Subject: Desktop milling machine for our micro-machining lab

Hello,

Our university group studies fine milling with small cutters. We need a desktop three-axis milling machine that students can set up, measure and modify. We expect to order two a year, for ourselves and partner labs.

Work with its clamps weighs up to 3 kg and stands up to 50 mm high. We need at least 180 by 180 mm of travel across the work and 100 mm up and down, with rapid moves of 130 mm/s or more. Cutters have 3 mm shanks and run at 30,000 rpm on 125 W. Our clamps take M6 screws. We cut dry, indoors, and chips that lie round the cut spoil our surfaces, so they should not collect there.

We want to read each axis to 1 micron, with no lost motion when it reverses in a cut. Under full cutting force the spindle nose should move no more than 10 microns against the work. The bench stands by a window, and one side of the machine can be 5 °C warmer than the other. That should cost no more than another 10 microns. If the power fails, nothing may slide or drop.

The bench gives 650 by 650 mm. Two people carry the machine, so 70 kg is the limit. Our controller supplies 48 V for 425 W of motors in all, 5 V for signals and 24 V for switches. Its leads end in M12 T-coded, M12 A-coded and M8 plugs respectively.

A small metalworking shop will build it. They machine metal only, one fitter does the assembly, and there is no money for patterns or moulds. We aim at €15,000 a machine for parts and labour.

Regards

The designer's answer:

**What the cutter asks for**

The spindle sets the cutting load. 125 W at 30,000 rpm is 0.04 N m, and at the edge of a 3 mm cutter that is 0.04 / 0.0015 = 27 N. This is small. Stiffness, lost motion and chips will shape the machine more than strength does.

**Leaning the whole machine**

A level table collects dry chips, and an air jet only moves them into the guides. I could tilt the table alone, but then the cutter no longer meets it squarely. So table, guides and spindle lean 20 degrees together. A loose chip slides if its friction is below tan 20° = 0.36.

The lean also helps the Y axis, which runs up the slope. I estimate saddle and table at 18 kg, so 18 × 9.81 × sin 20° = 60 N always pulls downhill. That is more than the cutter's 27 N, so Y stays on one flank of its drive. At 10 degrees the pull would be 31 N, which is hardly enough.

The work moves in X and Y, and the spindle only in Z. A moving bridge would put a travelling load on top of the frame. With a fixed head I can close the frame above the table and brace it.

I choose travels of 200, 200 and 120 mm. The saddle measures 436 over the screws of its end stops, and posts 460 apart leave 439 between them. That is about 1.3 mm a side, so the saddle has to be centred with care.

**A frame without a mould**

A cast frame would damp well, but two machines a year can't pay for its pattern. I use pipes bonded into milled steel blocks, with a 35 mm aluminium plate on top. In steel that plate would weigh about 36 kg instead of 12 and take the machine past 70 kg.

The window decides the pipes. A steel front post 283 long, 5 °C warmer than its neighbour, grows 283 × 12e-6 × 5 = 17 microns. Carbon fibre laid along the pipe grows about a tenth of that. The pipes are 21 × 15, bought cut to length with ground ends, because the shop cuts only metal. Each end has a fit zone that centres it and an 11 mm bond zone. Even at 5 MPa that bond holds π × 20.8 × 11 × 5 = 3.6 kN, against a machine weight of 590 N.

Four posts alone are too soft sideways. With 247 mm free and both ends held, each gives 12EI/L³ = 675 N/mm. The cutter's 27 N would sway the plate 27 / 2700 = 10 microns, the whole allowance. Seven braces turn that bending into push and pull. They are 16 × 10 carbon tubes with right- and left-hand rod ends, so each is tensioned by turning it and then locked.

The beams under the rails are C45. An X beam spans 380 between its carriages. Beam and rail together have about 16,000 mm⁴, so 27 N at mid-span bends them 27 × 380³ / (48 × 210,000 × 16,000) = 9 microns with pinned ends. An aluminium beam would give 13.

**Drives that hold without power**

A ball screw is efficient, but it runs back under load. Y and Z would then need brakes. I use a worm lying along the travel, in mesh with a rack. One start of module 1 on a 30 mm pitch circle gives a lead angle of 1.9°, while an oiled mesh has a friction angle of about 4.3°. It can't run back.

The lead is 3.14 mm, so 3,000 rpm gives 157 mm/s. I rate it at 155. Module 0.8 would reach only 126.

The price is efficiency, about 31 % at friction 0.07. A 100 W motor with 0.32 N m then gives 2π × 0.32 × 0.31 / 0.00314 = 198 N. After the drag of the preload I rate every axis at 140 N, with 400 N at peak. Y needs most: 21 kg up the slope is 70 N, plus 27 N of cutting, so 97 N. Z needs about 47 N. An angular contact pair at one end of each worm takes the thrust both ways, and a single bearing floats at the other.

The motor can't stand in line with the worm. The rack's teeth pass 14 mm from the worm's axis, and the motor is 20 from axis to side. So it sits beside the worm behind a 1:1 toothed belt, whose pulley flanges are only 13 in radius.

X is level and has no such pull, and Z's own weight gives only 20 N. Their worms are split: two springs push a pinned ring against the far flanks with about 40 N, more than the cutter's 27. The worms are hardened 42CrMo4 and the racks phosphor bronze. A felt wick against each worm holds the oil.

All three drives share supports, bearings, pulleys and motors. That suits one fitter and the cost aim.

**Guides, spindle and leads**

I buy size 20 profile rails, ten carriages and the spindle. One rail on each axis carries a magnetic scale read to 0.2 micron, because a motor encoder alone would miss errors in belt and worm. The spindle takes an ER 8 collet and sits in a split clamp. A tongue in a keyway locates the clamp, and the slide's screws, reached from the front, tram it.

The table is 18 mm steel with 36 M6 holes. Inductive switches trip 0.5 past each stroke, and rubber buffers wait at 3.

Sixteen leads end at a plate on the left rear: four for power, six for signals, six for switches, each with the socket that fits its plug. The X scale's lead rolls in a trough, and the saddle's leads hang in a free loop. Clips grip both ends of that loop so that no lead creeps.

**Order of work**

The rail bed is bolted and dowelled first. Held flat on a surface plate, it becomes the bonding jig. The base pipes have 0.3 mm of end play and the front blocks 1 mm beside the beams, so the bed sets the frame's size while the adhesive is wet. Then come Y rails, saddle and table. The rear X beam swivels on one dowel until its rail is parallel, and is tightened from below. The head is built on the top plate, and the plate is bonded onto the posts. Braces and leads go on last. Belts, worms and racks unscrew for service, but the bonded frame does not come apart.

**Check against the brief**

- Travel: met, 200 × 200 × 120 mm.
- Work height: met under the head, where about 60 mm passes. At the front, work 50 mm high has to stay 20 mm back from the table's edge, or it meets the front braces at full travel.
- Payload: met, 3 kg is in the 97 N that Y needs of its 140.
- Rapid moves: met by calculation, 155 mm/s.
- Cutter, spindle and clamps: met, 3 mm shank, 30,000 rpm, 125 W, M6 holes.
- Chips: to be tested. Sticky chips may stay. If they do, the spindle needs a suction nozzle, which isn't drawn yet.
- Reading to 1 micron: met, 0.2. Accuracy at the cutter is to be tested.
- Lost motion: to be tested. Before the guides' friction, the margin is at least 13 N on X and Z, and 33 N on Y. If their drag uses that up, X and Z need stiffer worm springs and Y a split worm.
- 10 microns under load: to be tested, and doubtful. The X beam could use 9, though clamped ends and two carriages should reduce that. Before release, Y beams, frame and head have to be added, and the X beams made deeper if the total passes 10.
- 10 microns from the window: missed by this sum, and still to be tested. The pipes hardly grow, but a warm half of the aluminium plate can grow 230 × 23e-6 × 5 = 26 microns. A warm half of the steel beams, from rail to middle, can grow 190 × 12e-6 × 5 = 11 microns. Before release, the guard named below has to shade plate and beams from the window and keep the two halves of each within 1 °C of each other. The plate then takes 230 × 23e-6 × 1 = 5.3 microns and the beams 190 × 12e-6 × 1 = 2.3, which leaves 2.4 for pipes and head.
- Power failure: met, friction is more than twice what is needed.
- Bench: met by the bare machine, 561 × 561 mm over the brace screws. The other 89 mm has to take plugs and guard, still to be laid out.
- Mass: met without the guard, 60 kg.
- Supply and plugs: met, 3 × 100 + 125 = 425 W at 48 V. Encoders and scales take 5 V, switches 24 V.
- Cost: not costed, so parts and labour must be priced against €15,000 before release. Shared drives, bought guides and a frame without patterns serve it.
- Set up, measure and modify: to be tried by students. Drives unscrew and the top plate has spare M8 holes.
- Shop: missed so far, as the felt wicks and rubber buffers are drawn for it to make. It machines only metal, so they must be bought cut.

Some weak spots remain. Worms and belts run open and can catch a finger, so before release the machine needs a guard all round, with a door switch that cuts the 48 V to the motors and a lock that holds the door until the cutter has stopped. That need is missed so far. The guard has to fit the bench's 650 mm and the 10 kg still free. Still to be worked out are its walls round the plugs and the spindle's moving lead, a way out for the motors' heat, and a socket for the door's switch and lock, since all sixteen are taken. The model doesn't have the guard, its door switch or its lock yet, so its top plate and beams are still unshaded. The force rating depends on oiled wicks. Rails, worms and belts have no covers, and even indoors chips can fall on them, so covers still have to be designed and fitted.

design.py (build123d, millimetres) builds the pieces and their assembly, and ends with product, the parts list, where each made piece names the folder of its shop programs. Part 1 of 3:

FILE: design.py
"""Desktop three-axis milling machine with a pipe truss frame, leaning 20 degrees, with worm and rack feeds."""
import math

from build123d import *


# ---------------------------------------------------------------- sizes
UP, DOWN, RIGHT, LEFT, BACK, FORE = (0, 0, 1), (0, 0, -1), (1, 0, 0), (-1, 0, 0), (0, 1, 0), (0, -1, 0)
SIDES = (-1, 1)
STANDING, HANGING = (Align.CENTER, Align.CENTER, Align.MIN), (Align.CENTER, Align.CENTER, Align.MAX)

# Metric screws, by thread
PITCH = {3: 0.5, 4: 0.7, 5: 0.8, 6: 1, 8: 1.25, 10: 0.75, 16: 1.5}
CLEAR = {3: 3.4, 4: 4.5, 5: 5.5, 6: 6.6, 8: 9}  # ISO 273 medium
SINK = {3: 6, 4: 8, 5: 9.5, 6: 11}  # counterbores for ISO 4762 heads
TAPPED = {3: 9, 4: 11, 5: 15, 6: 14, 8: 16}  # usual depth of a blind tapped hole
CAP_HEAD = {3: (5.5, 2.5), 4: (7, 3), 5: (8.5, 4), 6: (10, 5), 8: (13, 6)}  # ISO 4762: diameter, key
BUTTON_HEAD = {3: (5.7, 1.65, 2), 4: (7.6, 2.2, 2.5), 5: (9.5, 2.75, 3), 8: (14, 4.4, 5)}  # ISO 7380: diameter, height, key
NUT_AF, NUT_T = 13, 4  # ISO 4035 M8
WASHER_BORE, WASHER_D, WASHER_T = 4.3, 9, 0.8  # ISO 7089 M4
DOWEL_D, DOWEL_L, DOWEL_C = 4, 12, 0.63  # ISO 8734 m6: diameter, length, lead chamfer
DOWEL_TIGHT, DOWEL_FREE, DOWEL_DEPTH = 3.98, 4.02, 7  # its reamed holes: pressed into one piece, free in the other
LEAD_IN = 0.5
NIP = 0.1  # a rail or bearing stands so far proud of its seat, so that its plate presses on it

# Frame
WIDTH, DEPTH, TILT = 510, 510, 20
HEIGHT = 600
POST_X, FRONT_POST_Y, REAR_POST_Y = 230, -177, 237
FRONT_POST_TOP, REAR_POST_TOP = 315, 466
BED = Location((0, -6, 118), (TILT, 0, 0))  # the plane of the Y rail seats, where the spindle's axis meets it

# Pipes and their sockets
PIPE_D, PIPE_BORE, SOCKET = 21, 15, 18  # sockets are 21 H7
FIT_D, FIT_L = 20.98, 22  # the g6 zone that locates a pipe
BOND_D, BOND_L = 20.8, 11  # the zone that carries the adhesive
END_PLAY = 0.3  # the base pipes stop short of their sockets' floors, so that the bed sets the frame's size
MOUTH_D, MOUTH_LEAD_IN = 27, 1  # the top plate's sockets open in a level spot face
PIPE_Z, FRONT_PIPE_Y, FRONT_PIPE_Z, VENT_D, VENT_L = 20, -15, 17, 3, 15

# Corner blocks, each about the foot of its post
BLOCK_H, BLOCK_IN, BLOCK_OUT = 50, -50, WIDTH / 2 - POST_X
WEDGE_FRONT, WEDGE_BACK = -DEPTH / 2 - FRONT_POST_Y, 15
FOOT_FRONT, RAISED_FRONT, BLOCK_BACK, RAISED_Z = -42, -60, DEPTH / 2 - REAR_POST_Y, 150
LEDGE = 10  # the step that carries a Y stop
POCKET_R = 5.5  # the corner of a beam's pocket
BED_PLAY = 1  # beside a Y beam in its wedge; a raised block's wall bears on the beam and clocks the block
WEDGE_EYE = (0, WEDGE_FRONT, 14.5)
FOOT_EYE = (4, BLOCK_BACK, PIPE_Z)
SIDE_EYE = (BLOCK_OUT, -43, 23)
REAR_EYE, DIAGONAL_EYE = (-18, BLOCK_BACK, 40), (-18, BLOCK_BACK, 13)

# Top plate, about the spindle's axis on its underside
TOP = BED * Pos(0, 0, 221)
TOP_T, TOP_FRONT, TOP_CORNER = 35, -225, 10
ROW_N, ROW_PITCH, ROW_DEPTH, FRONT_ROW_Z, REAR_ROW_Z = 15, 30, 22, 296, 469
TOP_EYE_Y, TOP_EYE_Z = -150, 320
WINDOW_R, NOTCH_R, SEAT_Y = 10, 8, 81
OPENING = [(200, -103), (200, -28), (91, SEAT_Y), (28, SEAT_Y), (28, 168)]  # right half, with the notch for the Z motor
WINDOWS = [[(83, 138), (215, 6), (215, 138)], [(60, 173), (215, 173), (215, 328)], [(25, 188), (173, 336), (25, 336)]]
TOP_SINK_D, TOP_SINK = 14, 12  # for the screws of the Z base
ANCHOR_L, ANCHOR_H, ANCHOR_T, ANCHOR_SINK_D, ANCHOR_SINK = 180, 32, DEPTH / 2 + TOP_FRONT, 22, 9

# Braces
BRACE_D, BRACE_BORE = 16, 10
SLEEVE_L, SLEEVE_FROM_EYE, SLEEVE_THREAD = 30, 29, 21
SPIGOT_L, SPIGOT_D, SPIGOT_FIT_D, SPIGOT_FIT_L = 25, 9.8, 9.96, 6
EYE_THREAD, EYE_D, EYE_W, EYE_REACH, EYE_THREAD_L, BALL_D, BALL_W = 8, 24, 9, 42, 25, 15.88, 12  # ISO 12240-4 rod end M8
SPACER_D, SPACER_BORE, SPACER_T = 12, 8.4, 9  # keeps the front braces clear of the X sensors and the table when the Y buffers are squeezed and their stops spring

# Profile rail guides, size 20
RAIL_W, RAIL_H, RAIL_WAIST, RAIL_PITCH, RAIL_HOLE, RAIL_SINK = 20, 17.5, 14.6, 60, 6, 8.5
GUIDE_H, CARRIAGE_GAP, CARRIAGE_W, CARRIAGE_L, END_CAP_L = 30, 4.6, 44, 48, 11
CARRIAGE_HOLES, CARRIAGE_THREAD = [(a * 18, b * 16) for a in SIDES for b in SIDES], 8
END_SCREWS, END_SCREW_GRIP = [(s * 16, 12) for s in SIDES], 9
READER_L, OUTLET_AT, OUTLET_L, OUTLET_OUT, OUTLET_Z, READER_EYE_AT, READER_EYE_D = 66, 74, 20, 12, 17, 31, 10
BEAM_W, BEAM_T, SHOULDER = 25, 15, 2.5
FOLLOWER_PLAY = 0.5  # the right Y rail stands off its shoulder and is clocked parallel to the left one
PUSH_L, PUSH_H, PUSH_LAP, PUSH_PITCH, PUSH_DROP = 30, 14, 3.5, 20, 5  # plates that push a rail against its shoulder
SHEET, CORNER_R = 2, 2

# Y axis, in the bed's frame
Y_STROKE, Y_POSE, Y_RAIL_L, Y_RAIL_X, Y_BEAM_L = 200, -3.5, 490, 190, 444
Y_BEAM_BOLTS, Y_BEAM_SINK, CROSS_BOLTS = (-190, 199), 8, (-10, 10)
BED_DOWELS = [(6, s * 21) for s in SIDES]  # under a Y beam, outward of its rail's middle
CROSS_W, CROSS_T, CROSS_H, CROSS_SPAN = 56, 12, 25, 330
CROSS_L = 2 * (Y_RAIL_X - RAIL_W / 2 + BEAM_W)
CROSS_POCKET_X, CROSS_POCKET_L, CROSS_POCKET_W, CROSS_POCKET_DEPTH, CROSS_POCKET_R = 78, 150, 36, 6, 8
CROSS = BED * Pos(0, 0, -BEAM_T - CROSS_H)

# X axis, in the saddle's frame (on top of the Y carriages)
X_STROKE, X_POSE, X_RAIL_L, X_RAIL_Y, X_BEAM_L, PAD_FROM = 200, 22, 420, 104, 426, 142
PAD_R = 6  # where a pad meets its beam
SPINE_W, SPINE_L, SPINE_T, SPINE_BOLT_X, SPINE_SINK, X_BEAM_SINK = 56, 244, 20, 20, 9, 5.5
SADDLE_DOWELS = [(s * 22, 9) for s in SIDES]  # under an X beam
SADDLE = BED * Pos(0, Y_POSE, GUIDE_H)

# Table
TABLE_W, TABLE_L, TABLE_T, TABLE_CORNER, TABLE_SINK, X_CARRIAGE_X = 210, 260, 18, 4, 8, 70
GRID_PITCH, GRID_COLUMNS, GRID_ROWS = 30, 6, (-104, -68, -44, 22, 60, 104)
TABLE = SADDLE * Pos(X_POSE, 0, BEAM_T + GUIDE_H)

# Z axis, in the head's frame: y up from the top plate, z forward from the rail seats
Z_STROKE, Z_DOWN, Z_POSE, Z_RAIL_L, Z_RAIL_X, Z_RAIL_Y, SPINDLE_AHEAD = 120, 64, 8, 260, 55, 31, 57
Z_BOTTOM, Z_TOP = Z_RAIL_Y - Z_RAIL_L / 2, Z_RAIL_Y + Z_RAIL_L / 2
COLUMN_IN, COLUMN_OUT, COLUMN_T, APRON_T = 35, Z_RAIL_X + RAIL_W / 2 - NIP, 40, SEAT_Y - SPINDLE_AHEAD
LUG_T, LUG_H = 63, 29
LUG_THREAD, WEB_TOP = 16, 12
WEB_R, STEM_R = 7.5, 5.5  # inside corners of the base and the slide
LUG_BOLTS = [(s * 50, 0, z) for s in SIDES for z in (-35, -53)]
HEAD = TOP * Location((0, SPINDLE_AHEAD, TOP_T), (90, 0, 0))
SLIDE_T, SLIDE_H, STEM_W, STEM_TOP, RIB_W, RIB_H, SLIDE_SINK = 8, 50, 42, 145, 24, 14, 4.5
SLIDE_W = 2 * Z_RAIL_X + CARRIAGE_W
KEYWAY_W, KEYWAY_DEPTH, KEYWAY_TOP = 26, 2, 23  # in the slide's face; it locates the spindle holder
TONGUE_W, TONGUE_H = 25.9, 1.5  # on the holder's back; it is pushed against one flank of the keyway
CATCH_X, CATCH_FROM, CATCH_TO = -32, -3, 13  # on the slide's back; it meets the upper buffer
SLIDE = HEAD * Pos(0, Z_POSE, GUIDE_H)

# Spindle and holder
SPINDLE_D, SPINDLE_L, SPINDLE_SEAM, NOSE_D, NOSE_L, NECK_D, NECK_L = 25, 167, 54, 35, 33, 22, 5
NECK_AF, NECK_GAP = 17, 0.3  # the neck turns with the shaft, and a spanner holds it while the collet nut is tightened
QUILL_D, QUILL_L, CHUCK_NUT_D, CHUCK_NUT_L, CHUCK_END = 10, 50, 16, 14, 54
COLLET_D, COLLET_TIP_D, COLLET_L, COLLET_SQUEEZE = 8.5, 5, 13.5, 0.04  # ER 8
CUTTER_D, CUTTER_L, CUTTER_IN, FLUTE_L = 3, 38, 16, 9
HOLDER_W, HOLDER_H, HOLDER_GAP, HOLDER_BOLT_X, HOLDER_BOLT_PITCH, HOLDER_Y = 60, 30, 1, 21, 15, -24
HOLDER_T, CAP_NOSE_W, CAP_EDGE, CAP_SEAT, CAP_SINK_D = SPINDLE_AHEAD - GUIDE_H - SLIDE_T, 12, 3, 5.5, 12
CLAMP_BOLTS = [(a * HOLDER_BOLT_X, (HOLDER_H + b * HOLDER_BOLT_PITCH) / 2) for a in SIDES for b in SIDES]
SPINDLE = SLIDE * Location((0, HOLDER_Y, SLIDE_T + HOLDER_T), (-90, 0, 0))

# Worm and rack
MODULE, PRESSURE_ANGLE, WORM_PD, BACKLASH = 1, 20, 30, 0.04  # one start, right-hand
LEAD_ANGLE = math.degrees(math.asin(MODULE / WORM_PD))
LEAD, WORM_D, WORM_L, DEDENDUM = math.pi * MODULE / math.cos(math.radians(LEAD_ANGLE)), WORM_PD + 2 * MODULE, 30, 1.25 * MODULE
RACK_W, RACK_H, RACK_GROOVE, GROOVE_W, RACK_THREAD, RACK_SINK = 10, 15, 3, 10.1, 10, 6
RACK_PITCH, RACK_SCREWS, Y_RACK_HOLE_Z = {"Y": 38, "X": 38, "Z": 30}, 6, 5.5
RACK_OVER = 6  # the X and Z racks overhang, so that both parts of a split worm stay in mesh right onto the buffers
Z_RACK_L = STEM_TOP + SLIDE_H / 2 + RACK_OVER

# The X and Z worms are split: two springs push a pinned ring against the far flanks with 40 N, more than the cutter's 27 N, so the mesh has no play.
# Y lies on one flank by the 60 N of its own weight.
SPLIT_AT, SPLIT_GAP, RING_SEAT_D, RING_PIN_D, SPRING_R = 3, 0.5, 10.97, 4.2, 9.5
SPRING_D, SPRING_WIRE, SPRING_COILS, SPRING_FREE, SPRING_POCKET_D, SPRING_POCKET = 4.2, 0.7, 10, 15, 4.5, 11
SPRING_L = SPRING_POCKET + SPLIT_GAP + BACKLASH

# A felt wick under each worm, soaked with worm gear oil ISO VG 460 and topped up from an oil can, oils and wipes the thread
WICK_W, WICK_L, WICK_T, WICK_PITCH = 40, 30, 4, 30

# Worm unit, along its axis from the worm's middle; +y points to the rack
BEARING_BORE, BEARING_D, BEARING_W, INNER_RING_D, RING_EDGE = 8, 19, 6, 11.5, 0.3  # 698 and 719/8
AXIS_H, SUPPORT_AT, FIXED_T, FLOATING_T, LIP_D, END_FLOAT = 19, 16, 14, 8, 16, 0.3
SUPPORT_W, SUPPORT_TOP, SUPPORT_CORNER, NOTCH_W, NOTCH_AT = 28, 17, 3, 12, 13.5
SUPPORT_FOOT_W, SUPPORT_FOOT_T, SUPPORT_BOLT_X = 52, 8, 21
SHIM_T, SHIM_WINDOW = 0.5, (WICK_W + 2, WICK_L + 2)  # picked once, from the measured heights of worm and rack
SUPPORT_MIDDLES = (SUPPORT_AT + FIXED_T / 2, -SUPPORT_AT - FLOATING_T / 2)  # a dowel under each keeps the two in line and takes the thrust
SUPPORT_BOLTS = [(s * SUPPORT_BOLT_X, z) for z in SUPPORT_MIDDLES for s in SIDES]
CAP_AT = SUPPORT_AT + FIXED_T + NIP
PAIR_AT = CAP_AT - 2 * BEARING_W
CAP_H, CAP_HOLES = 26, [(a * 10, b * 9) for a in SIDES for b in SIDES]
WORM_SHOULDER_D, WORM_TAIL, JOURNAL_D, COLLAR_L, COLLAR_BORE, LOCK_PITCH = 11, -24.5, 8.005, 2.4, 8.1, 1  # the journal is k5
LOCK_AF, LOCK_D, LOCK_T, LOCK_SCREW_L = 14, 17, 6.5, 3  # the bearing locknut and its locking screw
WORM_BEVEL, ROOT = 1.5, 0.25  # at the ends of the thread, and in the corners of the journals
CLIP_GROOVE_D, CLIP_GROOVE_W, CIRCLIP_T, CIRCLIP_D = 7.6, 0.9, 0.8, 10.6  # DIN 471 8 x 0.8
PLATE_AT, PULLEY_AT, WORM_END, WORM_END_D, FLAT_DEPTH, FLAT_L = 31, 39, 57, 6, 0.5, 10

# Belt drive, GT2. Belts and worms run open
BELT_PITCH, BELT_W, BELT_BACK, BELT_LAND, PULLEY_TEETH = 2, 6, 0.38, 0.254, 36
PULLEY_R = PULLEY_TEETH * BELT_PITCH / (2 * math.pi)
PULLEY_L, PULLEY_FACE, FLANGE_D, FLANGE_T, HUB_D, SET_SCREW_AT, SET_SCREW_L = 16, 7, 26, 1, 18, 12.5, 5
LONG_CENTRES, SHORT_CENTRES, X_MOTOR_RISE = 64, 53, 3

# Servo motor with a 40 mm flange, and its plates
MOTOR_W, MOTOR_L, MOTOR_FLANGE, MOTOR_PCD, PILOT_D, PILOT_H, SHAFT_D, SHAFT_L, ENCODER_L = 40, 84, 5, 46, 30, 2.5, 8, 25, 26
LEADS_AT, LEADS_PITCH, LEADS_BOX, LEADS_OUT = -66, 15, 34, 56
MOTOR_HOLES = [(a * MOTOR_PCD / 2 / math.sqrt(2), b * MOTOR_PCD / 2 / math.sqrt(2)) for a, b in ((1, 1), (-1, -1), (1, -1), (-1, 1))]
PLATE_T, PLATE_BEYOND, PLATE_PILOT_D, PLATE_BOLT_X, PLATE_BOLT_DROP, TENSION = 5, 21.5, 30.4, 15, 25, 3
MOTOR_PLATES = {"Y": (66, SHORT_CENTRES - PLATE_BOLT_DROP, 8, 90), "X": (46, 26, 5.5, 0), "Z": (54, LONG_CENTRES - PLATE_BOLT_DROP, 8, 90)}  # width, motor to slots, edge beyond them, the slots' angle

# Where each drive lies on the piece that carries it, and where its motor lies from the worm
Y_WORM_X, X_WORM_Y, Z_WORM_Y = -(SPINE_W + RACK_W) / 2, -8, 43
DRIVE_ON = {"Y": Location(Plane((Y_WORM_X, CROSS_W / 2 - PLATE_AT, CROSS_T + AXIS_H), LEFT, BACK)),
            "X": Location(Plane((PLATE_AT - SPINE_W / 2, X_WORM_Y, AXIS_H), FORE, LEFT)),
            "Z": Location(Plane((0, Z_WORM_Y, GUIDE_H - RIB_H + RACK_GROOVE - RACK_H + MODULE - WORM_PD / 2), LEFT, BACK))}
CENTRES = {"Y": SHORT_CENTRES, "X": LONG_CENTRES, "Z": LONG_CENTRES}
BELT_ANGLE = {"Y": -90, "X": 180 - math.degrees(math.asin(X_MOTOR_RISE / LONG_CENTRES)), "Z": -90}
MOTOR_TURN, PLATE_TURN = {"Y": 0, "X": -90, "Z": -90}, {"Y": 0, "X": 180, "Z": 0}
AXES = "YXZ"

# Ends of travel. A sensor trips 0.5 past the stroke, and from full speed the axis stands 1.1 further on; a rubber buffer waits at 3 and gives up to 2.5
TRIP, OVERRUN = 0.5, 3
BUFFER_W, BUFFER_H, BUFFER_T, BUFFER_Z = 15, 9, 5, 23  # 80 Shore A, just above the rail
# At the top of Z the slide's catch meets a block inside the left column while the reading head is still 4 short of its stop
BUFFER_BLOCK_W, BUFFER_BLOCK_L, BUFFER_BLOCK_BACK, BUFFER_BOLT_Z, BUFFER_BOLT_PITCH, BUFFER_BOLT_SINK = 18, 30, -28, -21, 18, 7
BUFFER_BLOCK_ON = Pos(-COLUMN_IN, Z_POSE + Z_STROKE - Z_DOWN + CATCH_TO + OVERRUN + BUFFER_T, 0)
X_STOP_W, X_STOP_T, X_STOP_LIP, X_STOP_PITCH = 24, 3, 1.5, 12
X_STOP_H = BEAM_T + BUFFER_Z + BUFFER_H / 2 + 2

# Bent stops and switch brackets: width, foot, leg, thickness
Y_STOP_T = 2.5
Y_STOP, Z_STOP = (20, 20, 38, Y_STOP_T), (30, 45, 10, SHEET)
Y_STOP_AT = X_RAIL_Y + (CARRIAGE_L + Y_STROKE) / 2 + END_CAP_L + OVERRUN + BUFFER_T
Y_STOP_HOLE, Z_STOP_AHEAD, Z_STOP_HOLE, Z_STOP_PITCH = 14, 33, 39, 10
Y_BRACKET, X_BRACKET, UPPER_BRACKET, LOWER_BRACKET = (28, 20, 18, SHEET), (40, 20, 18, SHEET), (28, 31, 62, SHEET), (28, 50, 60, SHEET)
BEND_R, SLOT_AT, Y_SLOT_PITCH, X_SLOT_PITCH, SLOT_WEB, FOOT_HOLES = 1.5, 13, 13, 19, 4, (6, 18)  # the inside radius is in thicknesses
SENSOR_AT = {"Y": 14, "X": 11, "upper": 58, "lower": 54}  # its screws, up the leg

# Limit sensors. Each stands 2 off its steel target; its bracket's slots set the trip by 2.8 each way
X_SENSOR_OUT = 5  # an X sensor takes the outer of two places on its bracket
Y_BRACKET_X, UPPER_BRACKET_X, LOWER_BRACKET_X = 224, -28, -91
Y_BRACKET_Y = X_RAIL_Y + (CARRIAGE_L + Y_STROKE) / 2 + TRIP
X_BRACKET_X = X_CARRIAGE_X + (CARRIAGE_L + X_STROKE) / 2 + TRIP - X_SENSOR_OUT
LOWER_BRACKET_Y, UPPER_BRACKET_Y = Z_POSE - Z_DOWN - CARRIAGE_L / 2 - TRIP, Z_TOP - UPPER_BRACKET[0] / 2
DOG = (-RIB_W / 2, UPPER_BRACKET_Y - TRIP - CAP_HEAD[4][0] / 2 - (Z_POSE + Z_STROKE - Z_DOWN), -RIB_H / 2)  # the screw head whose leading edge trips the upper sensor
SWITCH_L, SWITCH_W, SWITCH_T, SWITCH_PITCH, SWITCH_NOSE, SWITCH_THREAD = 28, 16, 10, 16, 11, 6  # two M3 brass bushes

# The scales' line drivers: Y's behind the front X beam, X's under the spine, Z's on the left column
BOX_L, BOX_W, BOX_T, BOX_PITCH, BOX_SINK, BOX_LID, SEAM = 82, 27, 18, 60, 4, 3, 0.4
BOX_ON = {"Y": Location(Plane((-94, BEAM_W - RAIL_W / 2, -10), RIGHT, BACK)),
          "X": Location(Plane((13, 6, -SPINE_T), BACK, DOWN)),
          "Z": Location(Plane((-COLUMN_OUT, 113, -26), BACK, LEFT))}

# P-clips for the leads; those at the ends of a moving loop close on their bundle and grip it
LEAD_CLIP, SMALL_CLIP, MIDDLE_CLIP, LARGE_CLIP, CLIP_W, CLIP_T, CLIP_REACH = 4, 7, 9.5, 11, 10, 1, 7
CROSS_CLIPS, UNDER_CLIP, BEAM_CLIP_X, TAIL_CLIP, TOP_CLIP = [(120, -23), (-100, -23)], (-143, 12), 90, (0, 116), (-135, 147)
SPINE_CLIP = Location(Plane((SPINE_W / 2, 2, -6), DOWN, RIGHT))
LOOP_CLIP = Location(Plane((-102, BEAM_W - RAIL_W / 2, -BEAM_T / 2), DOWN, BACK))  # behind the rear X beam
LOOM_CLIPS = [Location(Plane((11, RAISED_FRONT, 18), LEFT, FORE)), Location(Plane((44, -22, 0), FORE, DOWN))]  # on the left raised block

# The trough on the spine in which the X scale's lead rolls, away from worm and belt
TROUGH_FROM, TROUGH_TO, TROUGH_Y, TROUGH_W, TROUGH_H, TROUGH_T = -175, 22, -55, 26, 12, 1
TROUGH_HOLES, TABLE_CLIP = [(s * 14, -5) for s in SIDES], (-60, -60)

# Socket plate on the left rear blocks
PANEL_Y, PANEL_Z, PANEL_FRONT, PANEL_BACK, PANEL_H, PANEL_T = 165, 100, -60, 83, 120, 3
PANEL_BOLTS = [(y, s * 54) for y in (48, 76) for s in SIDES]
JACK_PITCH, JACK_ROWS, JACK_PLAY, JACK_FLANGE_T, JACK_NUT_T = (30, 25), 4, 0.3, 2, 3
# Each socket is moulded onto its lead and fitted from behind: panel thread, plug thread, insert, flange, nose, boot, nut across flats
M12_JACK, M8_JACK = (16, 12, 8.4, 20, 10, 20, 19), (10, 8, 5.4, 13, 8, 15, 12)  # IEC 61076-2-101 and -104
POWER_JACKS, SIGNAL_JACKS, LIMIT_JACKS = (0, 1, 2, 3), (4, 5, 6, 7, 11, 15), (8, 9, 10, 12, 13, 14)  # 48 V, 5 V and 24 V take different plugs
PANEL = Location(Plane((-WIDTH / 2 - PANEL_T, PANEL_Y, PANEL_Z), BACK, RIGHT))


# ---------------------------------------------------------------- places
def row(count, pitch):
    """Evenly spaced places about 0."""
    return [(k - (count - 1) / 2) * pitch for k in range(count)]


def facing(way, points, on=Location()):
    """A place at each point, its z pointing out of the work."""
    return [on * Location(Plane(point, z_dir=way)) for point in points]


def lifted(places, by, on=Location()):
    """The same places, moved along their own z."""
    return [on * place * Pos(0, 0, by) for place in places]


def rail_holes(length):
    return row(length // RAIL_PITCH, RAIL_PITCH)


def rail_seats(length, on=Location()):
    return facing(UP, [(x, 0, 0) for x in rail_holes(length)], on)


def push_seats(stations, on=Location()):
    return facing(FORE, [(x + a, -RAIL_W / 2, -PUSH_DROP) for x in stations for a in row(2, PUSH_PITCH)], on)


def carriage_seats(places, z):
    return [place * Pos(x, y, z) for place in places for x, y in CARRIAGE_HOLES]


def motor_place(axis):
    """The motor's flange, in its drive's frame."""
    return Pos(Vector(CENTRES[axis], 0, PLATE_AT).rotate(Axis.Z, BELT_ANGLE[axis]))


def support_seats(axis):
    return facing(BACK, [(x, -AXIS_H, z) for x, z in SUPPORT_BOLTS], DRIVE_ON[axis])


def support_dowels(axis):
    return facing(BACK, [(0, -AXIS_H, z) for z in SUPPORT_MIDDLES], DRIVE_ON[axis])


def wick_seats(axis):
    return facing(BACK, [(x, -AXIS_H, 0) for x in row(2, WICK_PITCH)], DRIVE_ON[axis])


def box_seats(axis):
    return facing(UP, [(x, 0, 0) for x in row(2, BOX_PITCH)], BOX_ON[axis])


def plate_seats(axis):
    return facing(UP, [(s * PLATE_BOLT_X, MOTOR_PLATES[axis][1], 0) for s in SIDES], DRIVE_ON[axis] * motor_place(axis) * Rot(0, 0, PLATE_TURN[axis]))


def foot_seats(bracket, on=Location()):
    """The two screws of a Z switch bracket, on the face that it wraps round."""
    return facing(DOWN, [(bracket[1] - x, 0, SHEET) for x in FOOT_HOLES], on)


def slot_seats(pitch, on):
    return facing(UP, [(SLOT_AT, y, 0) for y in row(2, pitch)], on)


WEDGES = [Pos(s * POST_X, FRONT_POST_Y, 0) for s in SIDES]
FEET = [Pos(s * POST_X, REAR_POST_Y, 0) for s in SIDES]
RAISED = [Pos(s * POST_X, REAR_POST_Y, RAISED_Z) for s in SIDES]
ANCHOR = Location((0, TOP_FRONT, FRONT_ROW_Z), (90, 0, 0))
ANCHOR_SEATS = facing(UP, [(x, 0, ANCHOR_T) for x in row(3, 2 * ROW_PITCH)])
DRIVE = {"Y": CROSS * DRIVE_ON["Y"], "X": SADDLE * DRIVE_ON["X"], "Z": HEAD * DRIVE_ON["Z"]}

# A rail runs along its own x, and is pushed from its own -y
Y_RAILS = [BED * Location((s * Y_RAIL_X, 0, 0), (0, 0, -s * 90)) for s in SIDES]
X_BEAMS = [SADDLE * Pos(0, s * X_RAIL_Y, BEAM_T) for s in SIDES]
Z_RAILS_ON = [Location((s * Z_RAIL_X, Z_RAIL_Y, 0), (0, 0, s * 90)) for s in SIDES]
Y_PUSH, X_PUSH, Z_PUSH = rail_holes(Y_RAIL_L)[1:-1], rail_holes(X_RAIL_L)[1:-1], rail_holes(Z_RAIL_L)
PAD_SEATS = carriage_seats([Location((s * Y_RAIL_X, 0, 0), (0, 0, 90)) for s in SIDES], 0)
END_SEATS = facing(RIGHT, [(CARRIAGE_L / 2, y, z) for y, z in END_SCREWS])
SPINE_SEATS = facing(DOWN, [(a * SPINE_BOLT_X, b * X_RAIL_Y, -SPINE_T) for b in SIDES for a in SIDES])  # from below, to be reached with the rails on
# Two dowels fix the front X beam; the rear one swivels on one until its rail is clocked parallel
SPINE_DOWELS = [Pos(x, s * X_RAIL_Y + y) for s, pins in zip(SIDES, (SADDLE_DOWELS, SADDLE_DOWELS[:1])) for x, y in pins]
CROSS_DOWELS = [Pos(s * (Y_RAIL_X + x), y, CROSS_H) for s in SIDES for x, y in BED_DOWELS]
WORM_PIN, = facing(DOWN, [(SPRING_R, 0, SPLIT_AT)])
SPRING_SEATS = [Pos(0, s * SPRING_R, SPLIT_AT - SPLIT_GAP) for s in SIDES]
TABLE_SEATS = carriage_seats([Pos(a * X_CARRIAGE_X, b * X_RAIL_Y) for a in SIDES for b in SIDES], TABLE_T)
SLIDE_SEATS = carriage_seats([Location((s * Z_RAIL_X, 0, 0), (0, 0, 90)) for s in SIDES], SLIDE_T)
HOLDER_SEATS = facing(DOWN, [(s * HOLDER_BOLT_X, HOLDER_Y + HOLDER_H / 2, 0) for s in SIDES])

# A rack runs along its own x, teeth up
RACK_ON = {"Y": Location(Plane((Y_WORM_X, 0, CROSS_T + AXIS_H + WORM_PD / 2 - MODULE + RACK_H - CROSS_H - BEAM_T - GUIDE_H), BACK, DOWN)),
           "X": Location(Plane((0, X_WORM_Y, RACK_GROOVE), LEFT, DOWN)),
           "Z": Location(Plane((0, STEM_TOP - Z_RACK_L / 2, RACK_GROOVE - RIB_H), BACK, DOWN))}
RACK = {"Y": SADDLE * RACK_ON["Y"], "X": TABLE * RACK_ON["X"], "Z": SLIDE * RACK_ON["Z"]}
Y_RACK_SEATS = facing(FORE, [(x, -RACK_W / 2, Y_RACK_HOLE_Z) for x in row(RACK_SCREWS, RACK_PITCH["Y"])])
Y_RACK_DOWELS = facing(FORE, [(x, -RACK_W / 2, Y_RACK_HOLE_Z) for x in row(2, (RACK_SCREWS - 2) * RACK_PITCH["Y"])])  # they set its height and slope
X_RACK_SEATS = facing(DOWN, [(x, 0, RACK_GROOVE - TABLE_T) for x in row(RACK_SCREWS, RACK_PITCH["X"])], RACK_ON["X"])
Z_RACK_SEATS = facing(DOWN, [(x, 0, RACK_GROOVE - RIB_H - SLIDE_T) for x in row(RACK_SCREWS, RACK_PITCH["Z"])], RACK_ON["Z"])

# A bent piece has its heel along its own y, its foot along +x and its leg along +z
Y_STOPS = [BED * Location((a * Y_RAIL_X, b * Y_STOP_AT, -LEDGE), (0, 0, b * 90)) for a in SIDES for b in SIDES]
X_STOPS_ON = [Location(Plane((s * (X_BEAM_L / 2 + X_STOP_T), 0, -BEAM_T), UP, (-s, 0, 0))) for s in SIDES]
X_STOP_HOLES = [(BEAM_T / 2, y, X_STOP_T) for y in row(2, X_STOP_PITCH)]
X_STOP_SEATS = [seat for stop in X_STOPS_ON for seat in facing(DOWN, X_STOP_HOLES, stop)]
Z_STOPS_ON = [Location(Plane((a * (COLUMN_IN + Z_STOP[0] / 2), Z_RAIL_Y + b * (Z_RAIL_L / 2 + SHEET), Z_STOP_AHEAD), DOWN, (0, -b, 0))) for b in SIDES for a in SIDES]
Z_STOP_HOLES = [(Z_STOP_HOLE, y, SHEET) for y in row(2, Z_STOP_PITCH)]
Z_STOP_SEATS = [seat for stop in Z_STOPS_ON for seat in facing(DOWN, Z_STOP_HOLES, stop)]
Y_BRACKETS = [BED * Pos(Y_BRACKET_X, s * Y_BRACKET_Y, 0) for s in SIDES]
X_BRACKETS_ON = [Location(Plane((s * X_BRACKET_X, -CARRIAGE_L / 2, X_BRACKET[1] - BEAM_T), DOWN, FORE)) for s in SIDES]
X_BRACKET_SEATS = [seat for bracket in X_BRACKETS_ON for seat in slot_seats(Y_SLOT_PITCH, bracket)]
UPPER_BRACKET_ON = Location((UPPER_BRACKET_X, UPPER_BRACKET_Y, -COLUMN_T - SHEET), (0, 0, 180))
LOWER_BRACKET_ON = Pos(LOWER_BRACKET_X, LOWER_BRACKET_Y, -APRON_T - SHEET)
Z_BRACKET_SEATS = foot_seats(UPPER_BRACKET, UPPER_BRACKET_ON) + foot_seats(LOWER_BRACKET, LOWER_BRACKET_ON)
BUFFER_BOLTS = facing(LEFT, [(0, BUFFER_BLOCK_L / 2 + y, BUFFER_BOLT_Z) for y in row(2, BUFFER_BOLT_PITCH)])
PANEL_SEATS = facing(DOWN, [(x, y, PANEL_T) for x, y in PANEL_BOLTS], PANEL)
JACKS = [(x, y) for y in row(JACK_ROWS, JACK_PITCH[1]) for x in row(JACK_ROWS, JACK_PITCH[0])]
JACK_HOLES = [(x, y, (M8_JACK if k in LIMIT_JACKS else M12_JACK)[0] + JACK_PLAY) for k, (x, y) in enumerate(JACKS)]


# ---------------------------------------------------------------- features
def block(x0, x1, y0, y1, z0, z1, on=Location(), mode=Mode.ADD):
    with Locations(on * Pos((x0 + x1) / 2, (y0 + y1) / 2, (z0 + z1) / 2)):
        Box(abs(x1 - x0), abs(y1 - y0), abs(z1 - z0), mode=mode)


def holes(places, d, depth):
    with Locations(*places):
        Cylinder(d / 2, depth, align=HANGING, mode=Mode.SUBTRACT)


def tapped(places, thread, depth=None):
    holes(places, thread, depth or TAPPED[thread])


def counterbored(places, thread, sink, through, sink_d=None):
    holes(places, CLEAR[thread], through)
    holes(places, sink_d or SINK[thread], sink)


def bored(places, d, depth, lead_in=LEAD_IN):
    """A seat with a lead-in."""
    holes(places, d, depth)
    with Locations(*places):
        Cone(d / 2, d / 2 + lead_in, lead_in, align=HANGING, mode=Mode.SUBTRACT)


def outline(points, plane=Plane.XY):
    with BuildSketch(plane) as sketch:
        with BuildLine():
            Polyline(*points, close=True)
        make_face()
    return sketch.sketch


def both_sides(half):
    """An outline from its right half."""
    return half + [(-x, y) for x, y in reversed(half)]


def turned(profile, mode=Mode.ADD):
    """A profile of (radius, z), revolved about z."""
    revolve(outline(profile, Plane.XZ), Axis.Z, mode=mode)


# ---------------------------------------------------------------- frame
def beam_seat(bed, end):
    """The slope of a right-hand block, its ledge for the Y stop and its pocket for the Y beam; end is -1 at the front."""
    wall, reach = CROSS_L / 2 + BED_PLAY * (end < 0), Y_BEAM_L / 2 + POCKET_R
    block(0, WIDTH, -DEPTH, DEPTH, 0, BLOCK_H, bed, Mode.SUBTRACT)
    block(0, wall, -DEPTH, DEPTH, -LEDGE, 0, bed, Mode.SUBTRACT)
    with BuildSketch(Plane(bed).offset(-BEAM_T)) as pocket:
        RectangleRounded(2 * wall, 2 * reach, POCKET_R)
    extrude(pocket.sketch, BEAM_T, mode=Mode.SUBTRACT)
    tapped([bed * Pos(Y_RAIL_X, Y_BEAM_BOLTS[end > 0], -BEAM_T)], 6)
    tapped([bed * Pos(Y_RAIL_X, end * (Y_STOP_AT + Y_STOP_HOLE), -LEDGE)], 5, TAPPED[4])


def vent(socket, width):
    """A small hole from a socket to the outer face; air leaves by it as the pipe is glued in."""
    holes(socket, 2 * VENT_D, width - VENT_L)
    holes(socket, VENT_D, width)


def wedge(side):
    own = WEDGES[1].inverse()
    with BuildPart() as piece:
        block(BLOCK_IN, BLOCK_OUT, WEDGE_FRONT, WEDGE_BACK, 0, BLOCK_H)
        beam_seat(own * BED, -1)
        cross = facing(LEFT, [(BLOCK_IN, FRONT_PIPE_Y, FRONT_PIPE_Z)])
        bored(cross + facing(UP, [(0, 0, BLOCK_H)]) + facing(BACK, [(0, WEDGE_BACK, PIPE_Z)]), PIPE_D, SOCKET)
        vent(cross, BLOCK_OUT - BLOCK_IN)
        tapped(facing(FORE, [WEDGE_EYE]), EYE_THREAD)
        if side > 0:
            tapped(slot_seats(Y_SLOT_PITCH, own * Y_BRACKETS[0]), 3)
        else:
            mirror(about=Plane.YZ, mode=Mode.REPLACE)
    return piece.part


def foot(side):
    with BuildPart() as piece:
        block(-BLOCK_OUT, BLOCK_OUT, FOOT_FRONT, BLOCK_BACK, 0, BLOCK_H)
        cross = facing(LEFT, [(-BLOCK_OUT, 0, PIPE_Z)])
        bored(cross + facing(UP, [(0, 0, BLOCK_H)]) + facing(FORE, [(0, FOOT_FRONT, PIPE_Z)]), PIPE_D, SOCKET)
        if side > 0:
            vent(cross, 2 * BLOCK_OUT)
        else:
            tapped(facing(BACK, [FOOT_EYE]), EYE_THREAD)
            mirror(about=Plane.YZ, mode=Mode.REPLACE)
            tapped(lifted(PANEL_SEATS[0::2], 0, FEET[0].inverse()), 4)
    return piece.part


def raised_block(side):
    own = RAISED[1].inverse()
    with BuildPart() as piece:
        block(BLOCK_IN, BLOCK_OUT, RAISED_FRONT, BLOCK_BACK, 0, BLOCK_H)
        beam_seat(own * BED, 1)
        bored(facing(UP, [(0, 0, BLOCK_H)]) + facing(DOWN, [(0, 0, 0)]), PIPE_D, SOCKET)
        tapped(facing(RIGHT, [SIDE_EYE]) + facing(BACK, [REAR_EYE]), EYE_THREAD)
        if side > 0:
            tapped(facing(BACK, [DIAGONAL_EYE]), EYE_THREAD)
            tapped(slot_seats(Y_SLOT_PITCH, own * Y_BRACKETS[1]), 3)
        else:
            mirror(about=Plane.YZ, mode=Mode.REPLACE)
            tapped(lifted(PANEL_SEATS[1::2], 0, RAISED[0].inverse()) + LOOM_CLIPS, 4)
    return piece.part


def make_left_wedge():
    return wedge(-1)


def make_right_wedge():
    return wedge(1)


def make_left_foot():
    return foot(-1)


def make_right_foot():
    return foot(1)


def make_left_raised_block():
    return raised_block(-1)


def make_right_raised_block():
    return raised_block(1)


POST_FOOT, PIPE_IN = BLOCK_H - SOCKET, SOCKET - END_PLAY
PIPE_L = {"front pipe": 2 * (POST_X + BLOCK_IN + PIPE_IN), "rear pipe": 2 * (POST_X - BLOCK_OUT + PIPE_IN),
          "side pipe": REAR_POST_Y + FOOT_FRONT - FRONT_POST_Y - WEDGE_BACK + 2 * PIPE_IN, "front post": FRONT_POST_TOP - POST_FOOT,
          "lower post": RAISED_Z + SOCKET - POST_FOOT, "upper post": REAR_POST_TOP - RAISED_Z - POST_FOOT}
PIPE_END = [(BOND_D / 2 - LEAD_IN, 0), (BOND_D / 2, LEAD_IN), (BOND_D / 2, BOND_L), (FIT_D / 2, BOND_L + LEAD_IN), (FIT_D / 2, FIT_L), (PIPE_D / 2, FIT_L + LEAD_IN)]


def pipe(name):
    """Each end has a bond zone and, behind it, a fit zone."""
    length = PIPE_L[name]
    with BuildPart() as piece:
        turned([(PIPE_BORE / 2, 0), *PIPE_END, *[(r, length - z) for r, z in reversed(PIPE_END)], (PIPE_BORE / 2, length)])
    return piece.part


def make_front_pipe():
    return pipe("front pipe")


def make_rear_pipe():
    return pipe("rear pipe")


def make_side_pipe():
    return pipe("side pipe")


def make_front_post():
    return pipe("front post")


def make_lower_post():
    return pipe("lower post")


def make_upper_post():
    return pipe("upper post")


def make_top_plate():
    level = TOP.inverse()  # the floor's frame: the plate's ends, hole rows and sockets are square to it
    with BuildPart() as piece:
        with BuildSketch(Plane(level * Pos(0, (TOP_FRONT + DEPTH / 2) / 2))) as plan:
            Rectangle(WIDTH, DEPTH / 2 - TOP_FRONT)
            chamfer(plan.vertices(), TOP_CORNER)
        extrude(amount=HEIGHT)
        block(-WIDTH, WIDTH, -DEPTH, DEPTH, 0, TOP_T, mode=Mode.INTERSECT)
        with BuildSketch() as windows:
            for corners in WINDOWS:
                Polygon(*corners, align=None)
            fillet(windows.vertices(), NOTCH_R)
            mirror(about=Plane.YZ)
        extrude(amount=TOP_T, dir=UP, mode=Mode.SUBTRACT)
        with BuildSketch() as opening:
            Polygon(*both_sides(OPENING), align=None)
            fillet(opening.vertices().filter_by(lambda v: abs(v.X) > COLUMN_OUT), WINDOW_R)
            fillet(opening.vertices().group_by(Axis.Y)[-1], NOTCH_R)
        extrude(amount=TOP_T, mode=Mode.SUBTRACT)
        mouths = facing(DOWN, [(s * POST_X, y, z - SOCKET) for s in SIDES for y, z in ((FRONT_POST_Y, FRONT_POST_TOP), (REAR_POST_Y, REAR_POST_TOP))], level)
        holes(lifted(mouths, SOCKET), MOUTH_D, SOCKET)
        bored(mouths, PIPE_D, SOCKET, MOUTH_LEAD_IN)
        tapped(facing(FORE, [(x, TOP_FRONT, FRONT_ROW_Z) for x in row(ROW_N, ROW_PITCH)], level), EYE_THREAD, ROW_DEPTH)
        tapped(facing(BACK, [(x, DEPTH / 2, REAR_ROW_Z) for x in row(ROW_N, ROW_PITCH)], level), EYE_THREAD, ROW_DEPTH)
        for s in SIDES:
            tapped(facing((s, 0, 0), [(s * WIDTH / 2, TOP_EYE_Y, TOP_EYE_Z)], level), EYE_THREAD, ROW_DEPTH)
        counterbored(lifted(facing(FORE, LUG_BOLTS), TOP_T, level * HEAD), 6, TOP_SINK, TOP_T, TOP_SINK_D)
        tapped([Pos(*TOP_CLIP, TOP_T)], 4)
    return piece.part


def make_anchor():
    with BuildPart() as piece:
        Box(ANCHOR_L, ANCHOR_H, ANCHOR_T, align=STANDING)
        counterbored(ANCHOR_SEATS, EYE_THREAD, ANCHOR_SINK, ANCHOR_T, ANCHOR_SINK_D)
        tapped(facing(UP, [(s * ROW_PITCH, 0, ANCHOR_T) for s in SIDES]), EYE_THREAD)
    return piece.part


# ---------------------------------------------------------------- braces
def eye_on(blocks, side, eye):
    return blocks[side > 0].position + Vector(side * eye[0], eye[1], eye[2])


# The two bolts of each brace, and the way they point
BRACES = {"front": [(eye_on(WEDGES, s, WEDGE_EYE), Vector(s * ROW_PITCH, -DEPTH / 2, FRONT_ROW_Z), FORE) for s in SIDES],
          "diagonal": [(eye_on(FEET, -1, FOOT_EYE), eye_on(RAISED, 1, DIAGONAL_EYE), BACK)],
          "side": [(eye_on(RAISED, s, SIDE_EYE), Vector(s * WIDTH / 2, TOP_EYE_Y, TOP_EYE_Z), (s, 0, 0)) for s in SIDES],
          "rear": [(eye_on(RAISED, s, REAR_EYE), Vector(s * ROW_PITCH, DEPTH / 2, REAR_ROW_Z), BACK) for s in SIDES]}
BRACE_L = {kind: round((ends[0][1] - ends[0][0]).length) - 2 * (SLEEVE_FROM_EYE + SLEEVE_L) for kind, ends in BRACES.items()}


def brace_pipe(kind):
    with BuildPart() as piece:
        Cylinder(BRACE_D / 2, BRACE_L[kind])
        Hole(BRACE_BORE / 2)
    return piece.part


def make_front_brace_pipe():
    return brace_pipe("front")


def make_diagonal_brace_pipe():
    return brace_pipe("diagonal")


def make_side_brace_pipe():
    return brace_pipe("side")


def make_rear_brace_pipe():
    return brace_pipe("rear")


SPIGOT = [(SPIGOT_D / 2 - LEAD_IN, -SPIGOT_L), (SPIGOT_D / 2, LEAD_IN - SPIGOT_L), (SPIGOT_D / 2, -SPIGOT_FIT_L - LEAD_IN), (SPIGOT_FIT_D / 2, -SPIGOT_FIT_L), (SPIGOT_FIT_D / 2, 0), (BRACE_D / 2, 0)]


def make_sleeve():
    """Bonded into a brace pipe; tapped right-hand at one end of the brace and left-hand at the other."""
    with BuildPart() as piece:
        turned([(0, -SPIGOT_L), *SPIGOT, (BRACE_D / 2, SLEEVE_L - LEAD_IN), (BRACE_D / 2 - LEAD_IN, SLEEVE_L), (0, SLEEVE_L)])
        tapped([Pos(0, 0, SLEEVE_L)], EYE_THREAD, SLEEVE_THREAD)
    return piece.part


def ring(d, bore, length):
    with BuildPart() as piece:
        Cylinder(d / 2, length, align=STANDING)
        Hole(bore / 2)
    return piece.part


def make_eye_spacer():
    return ring(SPACER_D, SPACER_BORE, SPACER_T)


def make_rod_end():
    """The ball's bore runs along z, the stud along +x."""
    with BuildPart() as piece:
        Cylinder(EYE_D / 2, EYE_W)
        fillet(piece.edges().filter_by(GeomType.CIRCLE), 1.4)
        r = EYE_THREAD / 2
        revolve(outline([(10, 0), (10, r + 0.4), (14, r + 0.4), (EYE_REACH - EYE_THREAD_L, r), (EYE_REACH - 1, r), (EYE_REACH, r - 1), (EYE_REACH, 0)]), Axis.X)
        Sphere(BALL_D / 2 + 0.03, mode=Mode.SUBTRACT)
    return piece.part


def make_rod_end_ball():
    with BuildPart() as piece:
        Sphere(BALL_D / 2)
        Box(EYE_D, EYE_D, BALL_W, mode=Mode.INTERSECT)
        Hole(EYE_THREAD / 2)
    return piece.part


# ---------------------------------------------------------------- guides
def rail_section(play=0):
    w, n, h = RAIL_W / 2 + play, RAIL_WAIST / 2 + play, RAIL_H
    return outline(both_sides([(w, 0), (w, 0.45 * h), (n, 0.58 * h), (n, 0.68 * h), (w, 0.8 * h), (w, h - 1 + play), (w - 1, h + play)]), Plane.YZ)


def make_rail(length):
    with BuildPart() as piece:
        extrude(rail_section(), length / 2, both=True)
        tops = lifted(rail_seats(length), RAIL_H)
        holes(tops, RAIL_HOLE, RAIL_H)
        holes(tops, SINK[5], RAIL_SINK)
    return piece.part


def rider(x0, x1, inset, corner):
    """A length of the section that rides on a rail."""
    w, top = CARRIAGE_W / 2 - inset, GUIDE_H - 2 * inset
    extrude(outline(both_sides([(w, CARRIAGE_GAP), (w, top - corner), (w - corner, top)]), Plane.YZ.offset(x0)), x1 - x0, dir=RIGHT)
    extrude(rail_section(0.05), 2 * READER_L, both=True, mode=Mode.SUBTRACT)


def make_carriage():
    with BuildPart() as piece:
        rider(-CARRIAGE_L / 2, CARRIAGE_L / 2, 0, 0.6)
        tapped(carriage_seats([Location()], GUIDE_H), 5, CARRIAGE_THREAD)
        tapped(END_SEATS + lifted(END_SEATS, 0, Rot(0, 0, 180)), 3)
    return piece.part


def make_end_cap():
    """Ball return and wiper of a carriage, with its grease port."""
    face = CARRIAGE_L / 2 + END_CAP_L
    with BuildPart() as piece:
        rider(CARRIAGE_L / 2, face - 3, 0.4, 2)
        rider(face - 3, face, 1.2, 4)
        holes(facing(RIGHT, [(face, 0, 22.5)]), 5, 4)
        counterbored(lifted(END_SEATS, END_CAP_L), 3, END_CAP_L - END_SCREW_GRIP, END_CAP_L)
    return piece.part


def make_reading_head(side):
    """Fixed to a carriage in place of one end cap; its lead leaves on the given side."""
    with BuildPart() as piece:
        rider(CARRIAGE_L / 2, CARRIAGE_L / 2 + READER_L, 0.4, 1.5)
        block(OUTLET_AT - OUTLET_L / 2, OUTLET_AT + OUTLET_L / 2, side * (CARRIAGE_W / 2 - 1), side * (CARRIAGE_W / 2 + OUTLET_OUT), OUTLET_Z - 6, OUTLET_Z + 6)
        chamfer(piece.edges().filter_by(Axis.X).group_by(Axis((0, 0, 0), (0, side, 0)))[-1], 3)
        counterbored(lifted(END_SEATS, READER_L), 3, READER_L - END_SCREW_GRIP, READER_L)
        holes([Pos(READER_EYE_AT, 0, GUIDE_H)], READER_EYE_D, 1.2)
    return piece.part


def make_push_plate():
    with BuildPart() as piece:
        with BuildSketch():
            with Locations((0, PUSH_LAP + PUSH_DROP - PUSH_H / 2)):
                RectangleRounded(PUSH_L, PUSH_H, CORNER_R)
        extrude(amount=SHEET)
        holes([Pos(x, 0, SHEET) for x in row(2, PUSH_PITCH)], CLEAR[4], SHEET)
    return piece.part


# ---------------------------------------------------------------- bed, saddle and table
def y_beam(side):
    """About the middle of its rail's seat."""
    rail = Rot(0, 0, -90)
    with BuildPart() as piece:
        block(NIP - RAIL_W / 2, BEAM_W - RAIL_W / 2, -Y_BEAM_L / 2, Y_BEAM_L / 2, -BEAM_T, 0)
        block(RAIL_W / 2 + FOLLOWER_PLAY * (side > 0), BEAM_W - RAIL_W / 2, -Y_BEAM_L / 2, Y_BEAM_L / 2, 0, SHOULDER)
        tapped(rail_seats(Y_RAIL_L, rail), 5, BEAM_T)
        counterbored([Pos(0, y) for y in Y_BEAM_BOLTS + CROSS_BOLTS], 6, Y_BEAM_SINK, BEAM_T)
        holes(facing(DOWN, [(x, y, -BEAM_T) for x, y in BED_DOWELS]), DOWEL_FREE, DOWEL_DEPTH)
        if side < 0:
            tapped(push_seats(Y_PUSH, rail), 4)
            mirror(about=Plane.YZ, mode=Mode.REPLACE)
    return piece.part


def make_left_y_beam():
    return y_beam(-1)


def make_right_y_beam():
    return y_beam(1)

def make_cross_beam():
    """Hangs under the Y beams and carries the Y drive."""
    with BuildPart() as piece:
        Box(CROSS_L, CROSS_W, CROSS_H, align=STANDING)
        block(-CROSS_SPAN / 2, CROSS_SPAN / 2, -CROSS_W, CROSS_W, CROSS_T, CROSS_H, mode=Mode.SUBTRACT)
        with BuildSketch(Plane((CROSS_POCKET_X, 0, CROSS_T))):
            RectangleRounded(CROSS_POCKET_L, CROSS_POCKET_W, CROSS_POCKET_R)
        extrude(amount=-CROSS_POCKET_DEPTH, mode=Mode.SUBTRACT)
        tapped([Pos(s * Y_RAIL_X, y, CROSS_H) for s in SIDES for y in CROSS_BOLTS], 6)
        tapped(support_seats("Y") + wick_seats("Y") + [Pos(x, y, CROSS_T) for x, y in CROSS_CLIPS + [UNDER_CLIP]], 4, CROSS_T)
        tapped(plate_seats("Y"), 4)
        holes(CROSS_DOWELS + support_dowels("Y"), DOWEL_TIGHT, DOWEL_DEPTH)
    return piece.part


def make_x_beam():
    """About the middle of its rail's seat; a pad at each end sits on a Y carriage."""
    with BuildPart() as piece:
        with BuildSketch() as plan:
            with Locations((0, (BEAM_W - RAIL_W + NIP) / 2)):
                Rectangle(X_BEAM_L, BEAM_W - NIP)
            with GridLocations(X_BEAM_L / 2 + PAD_FROM, 1, 2, 1):
                Rectangle(X_BEAM_L / 2 - PAD_FROM, CARRIAGE_L)
            fillet(plan.vertices().filter_by(lambda v: abs(v.Y) < RAIL_W), PAD_R)
        extrude(amount=-BEAM_T)
        block(PAD_R - PAD_FROM, PAD_FROM - PAD_R, RAIL_W / 2, BEAM_W - RAIL_W / 2, 0, SHOULDER)
        tapped(rail_seats(X_RAIL_L), 5, BEAM_T)
        tapped(push_seats(X_PUSH) + X_STOP_SEATS + [LOOP_CLIP] + facing(DOWN, [(s * BEAM_CLIP_X, 0, -BEAM_T) for s in SIDES]), 4)
        tapped(X_BRACKET_SEATS + box_seats("Y"), 3)
        counterbored(PAD_SEATS, 5, X_BEAM_SINK, BEAM_T)
        tapped([Pos(s * SPINE_BOLT_X, 0) for s in SIDES], 5, BEAM_T)
        holes(facing(DOWN, [(x, y, -BEAM_T) for x, y in SADDLE_DOWELS]), DOWEL_FREE, DOWEL_DEPTH)
    return piece.part


def make_spine():
    """Ties the X beams together, with the X drive on top and the Y rack at its side."""
    with BuildPart() as piece:
        Box(SPINE_W, SPINE_L, SPINE_T, align=HANGING)
        counterbored(SPINE_SEATS, 5, SPINE_SINK, SPINE_T)
        holes(SPINE_DOWELS + support_dowels("X") + lifted(Y_RACK_DOWELS, -RACK_W, RACK_ON["Y"]), DOWEL_TIGHT, DOWEL_DEPTH)
        tapped(support_seats("X") + wick_seats("X") + plate_seats("X") + lifted(Y_RACK_SEATS, -RACK_W, RACK_ON["Y"]), 4)
        tapped([Pos(x, TROUGH_Y + y) for x, y in TROUGH_HOLES] + [SPINE_CLIP] + facing(DOWN, [(*TAIL_CLIP, -SPINE_T)]), 4)
        tapped(box_seats("X"), 3)
    return piece.part


def make_table():
    with BuildPart() as piece:
        Box(TABLE_W, TABLE_L, TABLE_T, align=STANDING)
        chamfer(piece.edges().filter_by(Axis.Z), TABLE_CORNER)
        block(-TABLE_W, TABLE_W, X_WORM_Y - GROOVE_W / 2, X_WORM_Y + GROOVE_W / 2, 0, RACK_GROOVE, mode=Mode.SUBTRACT)
        counterbored(TABLE_SEATS, 5, TABLE_SINK, TABLE_T)
        counterbored(X_RACK_SEATS, 4, RACK_SINK, TABLE_T, SINK[5])
        tapped([Pos(x, y, TABLE_T) for x in row(GRID_COLUMNS, GRID_PITCH) for y in GRID_ROWS], 6)
        tapped(facing(DOWN, [(*TABLE_CLIP, 0)]), 4)
    return piece.part


# ---------------------------------------------------------------- head
def make_z_base():
    """Two columns on an apron, with a wall between them for the Z drive; its lugs sit on the top plate."""
    floor, wall_top = DRIVE_ON["Z"].position.Z - AXIS_H, Z_WORM_Y + PLATE_AT
    with BuildPart() as piece:
        side = [(Z_BOTTOM, 0), (Z_BOTTOM, -APRON_T), (0, -APRON_T), (0, -LUG_T), (LUG_H, -LUG_T), (LUG_H, -COLUMN_T), (Z_TOP, -COLUMN_T), (Z_TOP, 0)]
        extrude(outline(side, Plane.YZ), COLUMN_OUT, both=True)
        block(RAIL_W / 2 - Z_RAIL_X, Z_RAIL_X - RAIL_W / 2, Z_BOTTOM, Z_TOP, 0, SHOULDER)
        block(-COLUMN_IN, COLUMN_IN, 0, LUG_H, -LUG_T, -COLUMN_T, mode=Mode.SUBTRACT)
        for start, depth in ((WEB_TOP, floor), (wall_top, -COLUMN_T)):
            with BuildSketch(Plane((0, start, depth))):
                RectangleRounded(2 * COLUMN_IN, Z_RAIL_L, WEB_R, align=(Align.CENTER, Align.MIN))
            extrude(amount=LUG_T, mode=Mode.SUBTRACT)
        for rail in Z_RAILS_ON:
            tapped(rail_seats(Z_RAIL_L, rail), 5)
            tapped(push_seats(Z_PUSH, rail), 4)
        tapped(support_seats("Z") + wick_seats("Z") + plate_seats("Z"), 4)
        holes(support_dowels("Z"), DOWEL_TIGHT, DOWEL_DEPTH)
        counterbored(lifted(BUFFER_BOLTS, COLUMN_OUT - COLUMN_IN, BUFFER_BLOCK_ON), 6, BUFFER_BOLT_SINK, COLUMN_OUT - COLUMN_IN)
        tapped(facing(FORE, LUG_BOLTS), 6, LUG_THREAD)
        tapped(Z_STOP_SEATS + Z_BRACKET_SEATS + box_seats("Z"), 3)
    return piece.part


def make_z_slide():
    with BuildPart() as piece:
        with BuildSketch() as plan:
            Polygon(*both_sides([(SLIDE_W / 2, -SLIDE_H / 2), (SLIDE_W / 2, SLIDE_H / 2), (STEM_W / 2, SLIDE_H / 2), (STEM_W / 2, STEM_TOP)]), align=None)
            fillet(plan.vertices().filter_by(lambda v: abs(v.X) < STEM_W and v.Y < SLIDE_H), STEM_R)
        extrude(amount=SLIDE_T)
        with BuildSketch() as rib:
            with Locations((0, -SLIDE_H / 2)):
                Rectangle(RIB_W, SLIDE_H / 2 + STEM_TOP, align=(Align.CENTER, Align.MIN))
            with Locations((0, CATCH_FROM)):
                Rectangle(-CATCH_X, CATCH_TO - CATCH_FROM, align=(Align.MAX, Align.MIN))
            fillet(rib.vertices().group_by(Axis.X)[1].sort_by(Axis.Y)[1:3], STEM_R)
        extrude(amount=-RIB_H)
        with BuildSketch(Plane((0, KEYWAY_TOP, SLIDE_T))):
            RectangleRounded(KEYWAY_W, 2 * SLIDE_H, STEM_R, align=(Align.CENTER, Align.MAX))
        extrude(amount=-KEYWAY_DEPTH, mode=Mode.SUBTRACT)
        block(-GROOVE_W / 2, GROOVE_W / 2, -SLIDE_H, STEM_TOP, -RIB_H, RACK_GROOVE - RIB_H, mode=Mode.SUBTRACT)
        counterbored(SLIDE_SEATS, 5, SLIDE_SINK, SLIDE_T)
        counterbored(Z_RACK_SEATS, 4, RACK_SINK, SLIDE_T + RIB_H)
        holes(HOLDER_SEATS, CLEAR[4], SLIDE_T)
        tapped(facing(LEFT, [DOG]), 4, RACK_THREAD)
    return piece.part


def make_spindle_holder():
    with BuildPart() as piece:
        block(-HOLDER_W / 2, HOLDER_W / 2, HOLDER_GAP / 2, HOLDER_T, 0, HOLDER_H)
        block(-TONGUE_W / 2, TONGUE_W / 2, HOLDER_T, HOLDER_T + TONGUE_H, 0, HOLDER_H)
        Hole(SPINDLE_D / 2)
        tapped(facing(FORE, [(x, HOLDER_GAP / 2, z) for x, z in CLAMP_BOLTS]), 5)
        tapped(facing(BACK, [(s * HOLDER_BOLT_X, HOLDER_T, HOLDER_H / 2) for s in SIDES]), 4)
    return piece.part


def make_clamp_cap():
    with BuildPart() as piece:
        extrude(outline(both_sides([(CAP_NOSE_W / 2, -HOLDER_T), (HOLDER_W / 2, -CAP_EDGE), (HOLDER_W / 2, -HOLDER_GAP / 2)])), HOLDER_H, dir=UP)
        Hole(SPINDLE_D / 2)
        counterbored(facing(FORE, [(x, -HOLDER_T, z) for x, z in CLAMP_BOLTS]), 5, HOLDER_T - CAP_SEAT, HOLDER_T, CAP_SINK_D)
    return piece.part


def make_spindle():
    """z = 0 is the shoulder behind its nose."""
    r, nose = SPINDLE_D / 2, NOSE_D / 2
    with BuildPart() as piece:
        turned([(0, -NOSE_L), (nose - 2, -NOSE_L), (nose, 2 - NOSE_L), (nose, 0), (r, 0),
                (r, SPINDLE_SEAM - 0.5), (r - 0.5, SPINDLE_SEAM), (r, SPINDLE_SEAM + 0.5), (r, SPINDLE_L - LEAD_IN), (r - LEAD_IN, SPINDLE_L), (0, SPINDLE_L)])
        holes([Location()], QUILL_D + 0.06, NOSE_L)
    return piece.part


COLLET_FACE = 1.5 - CHUCK_END
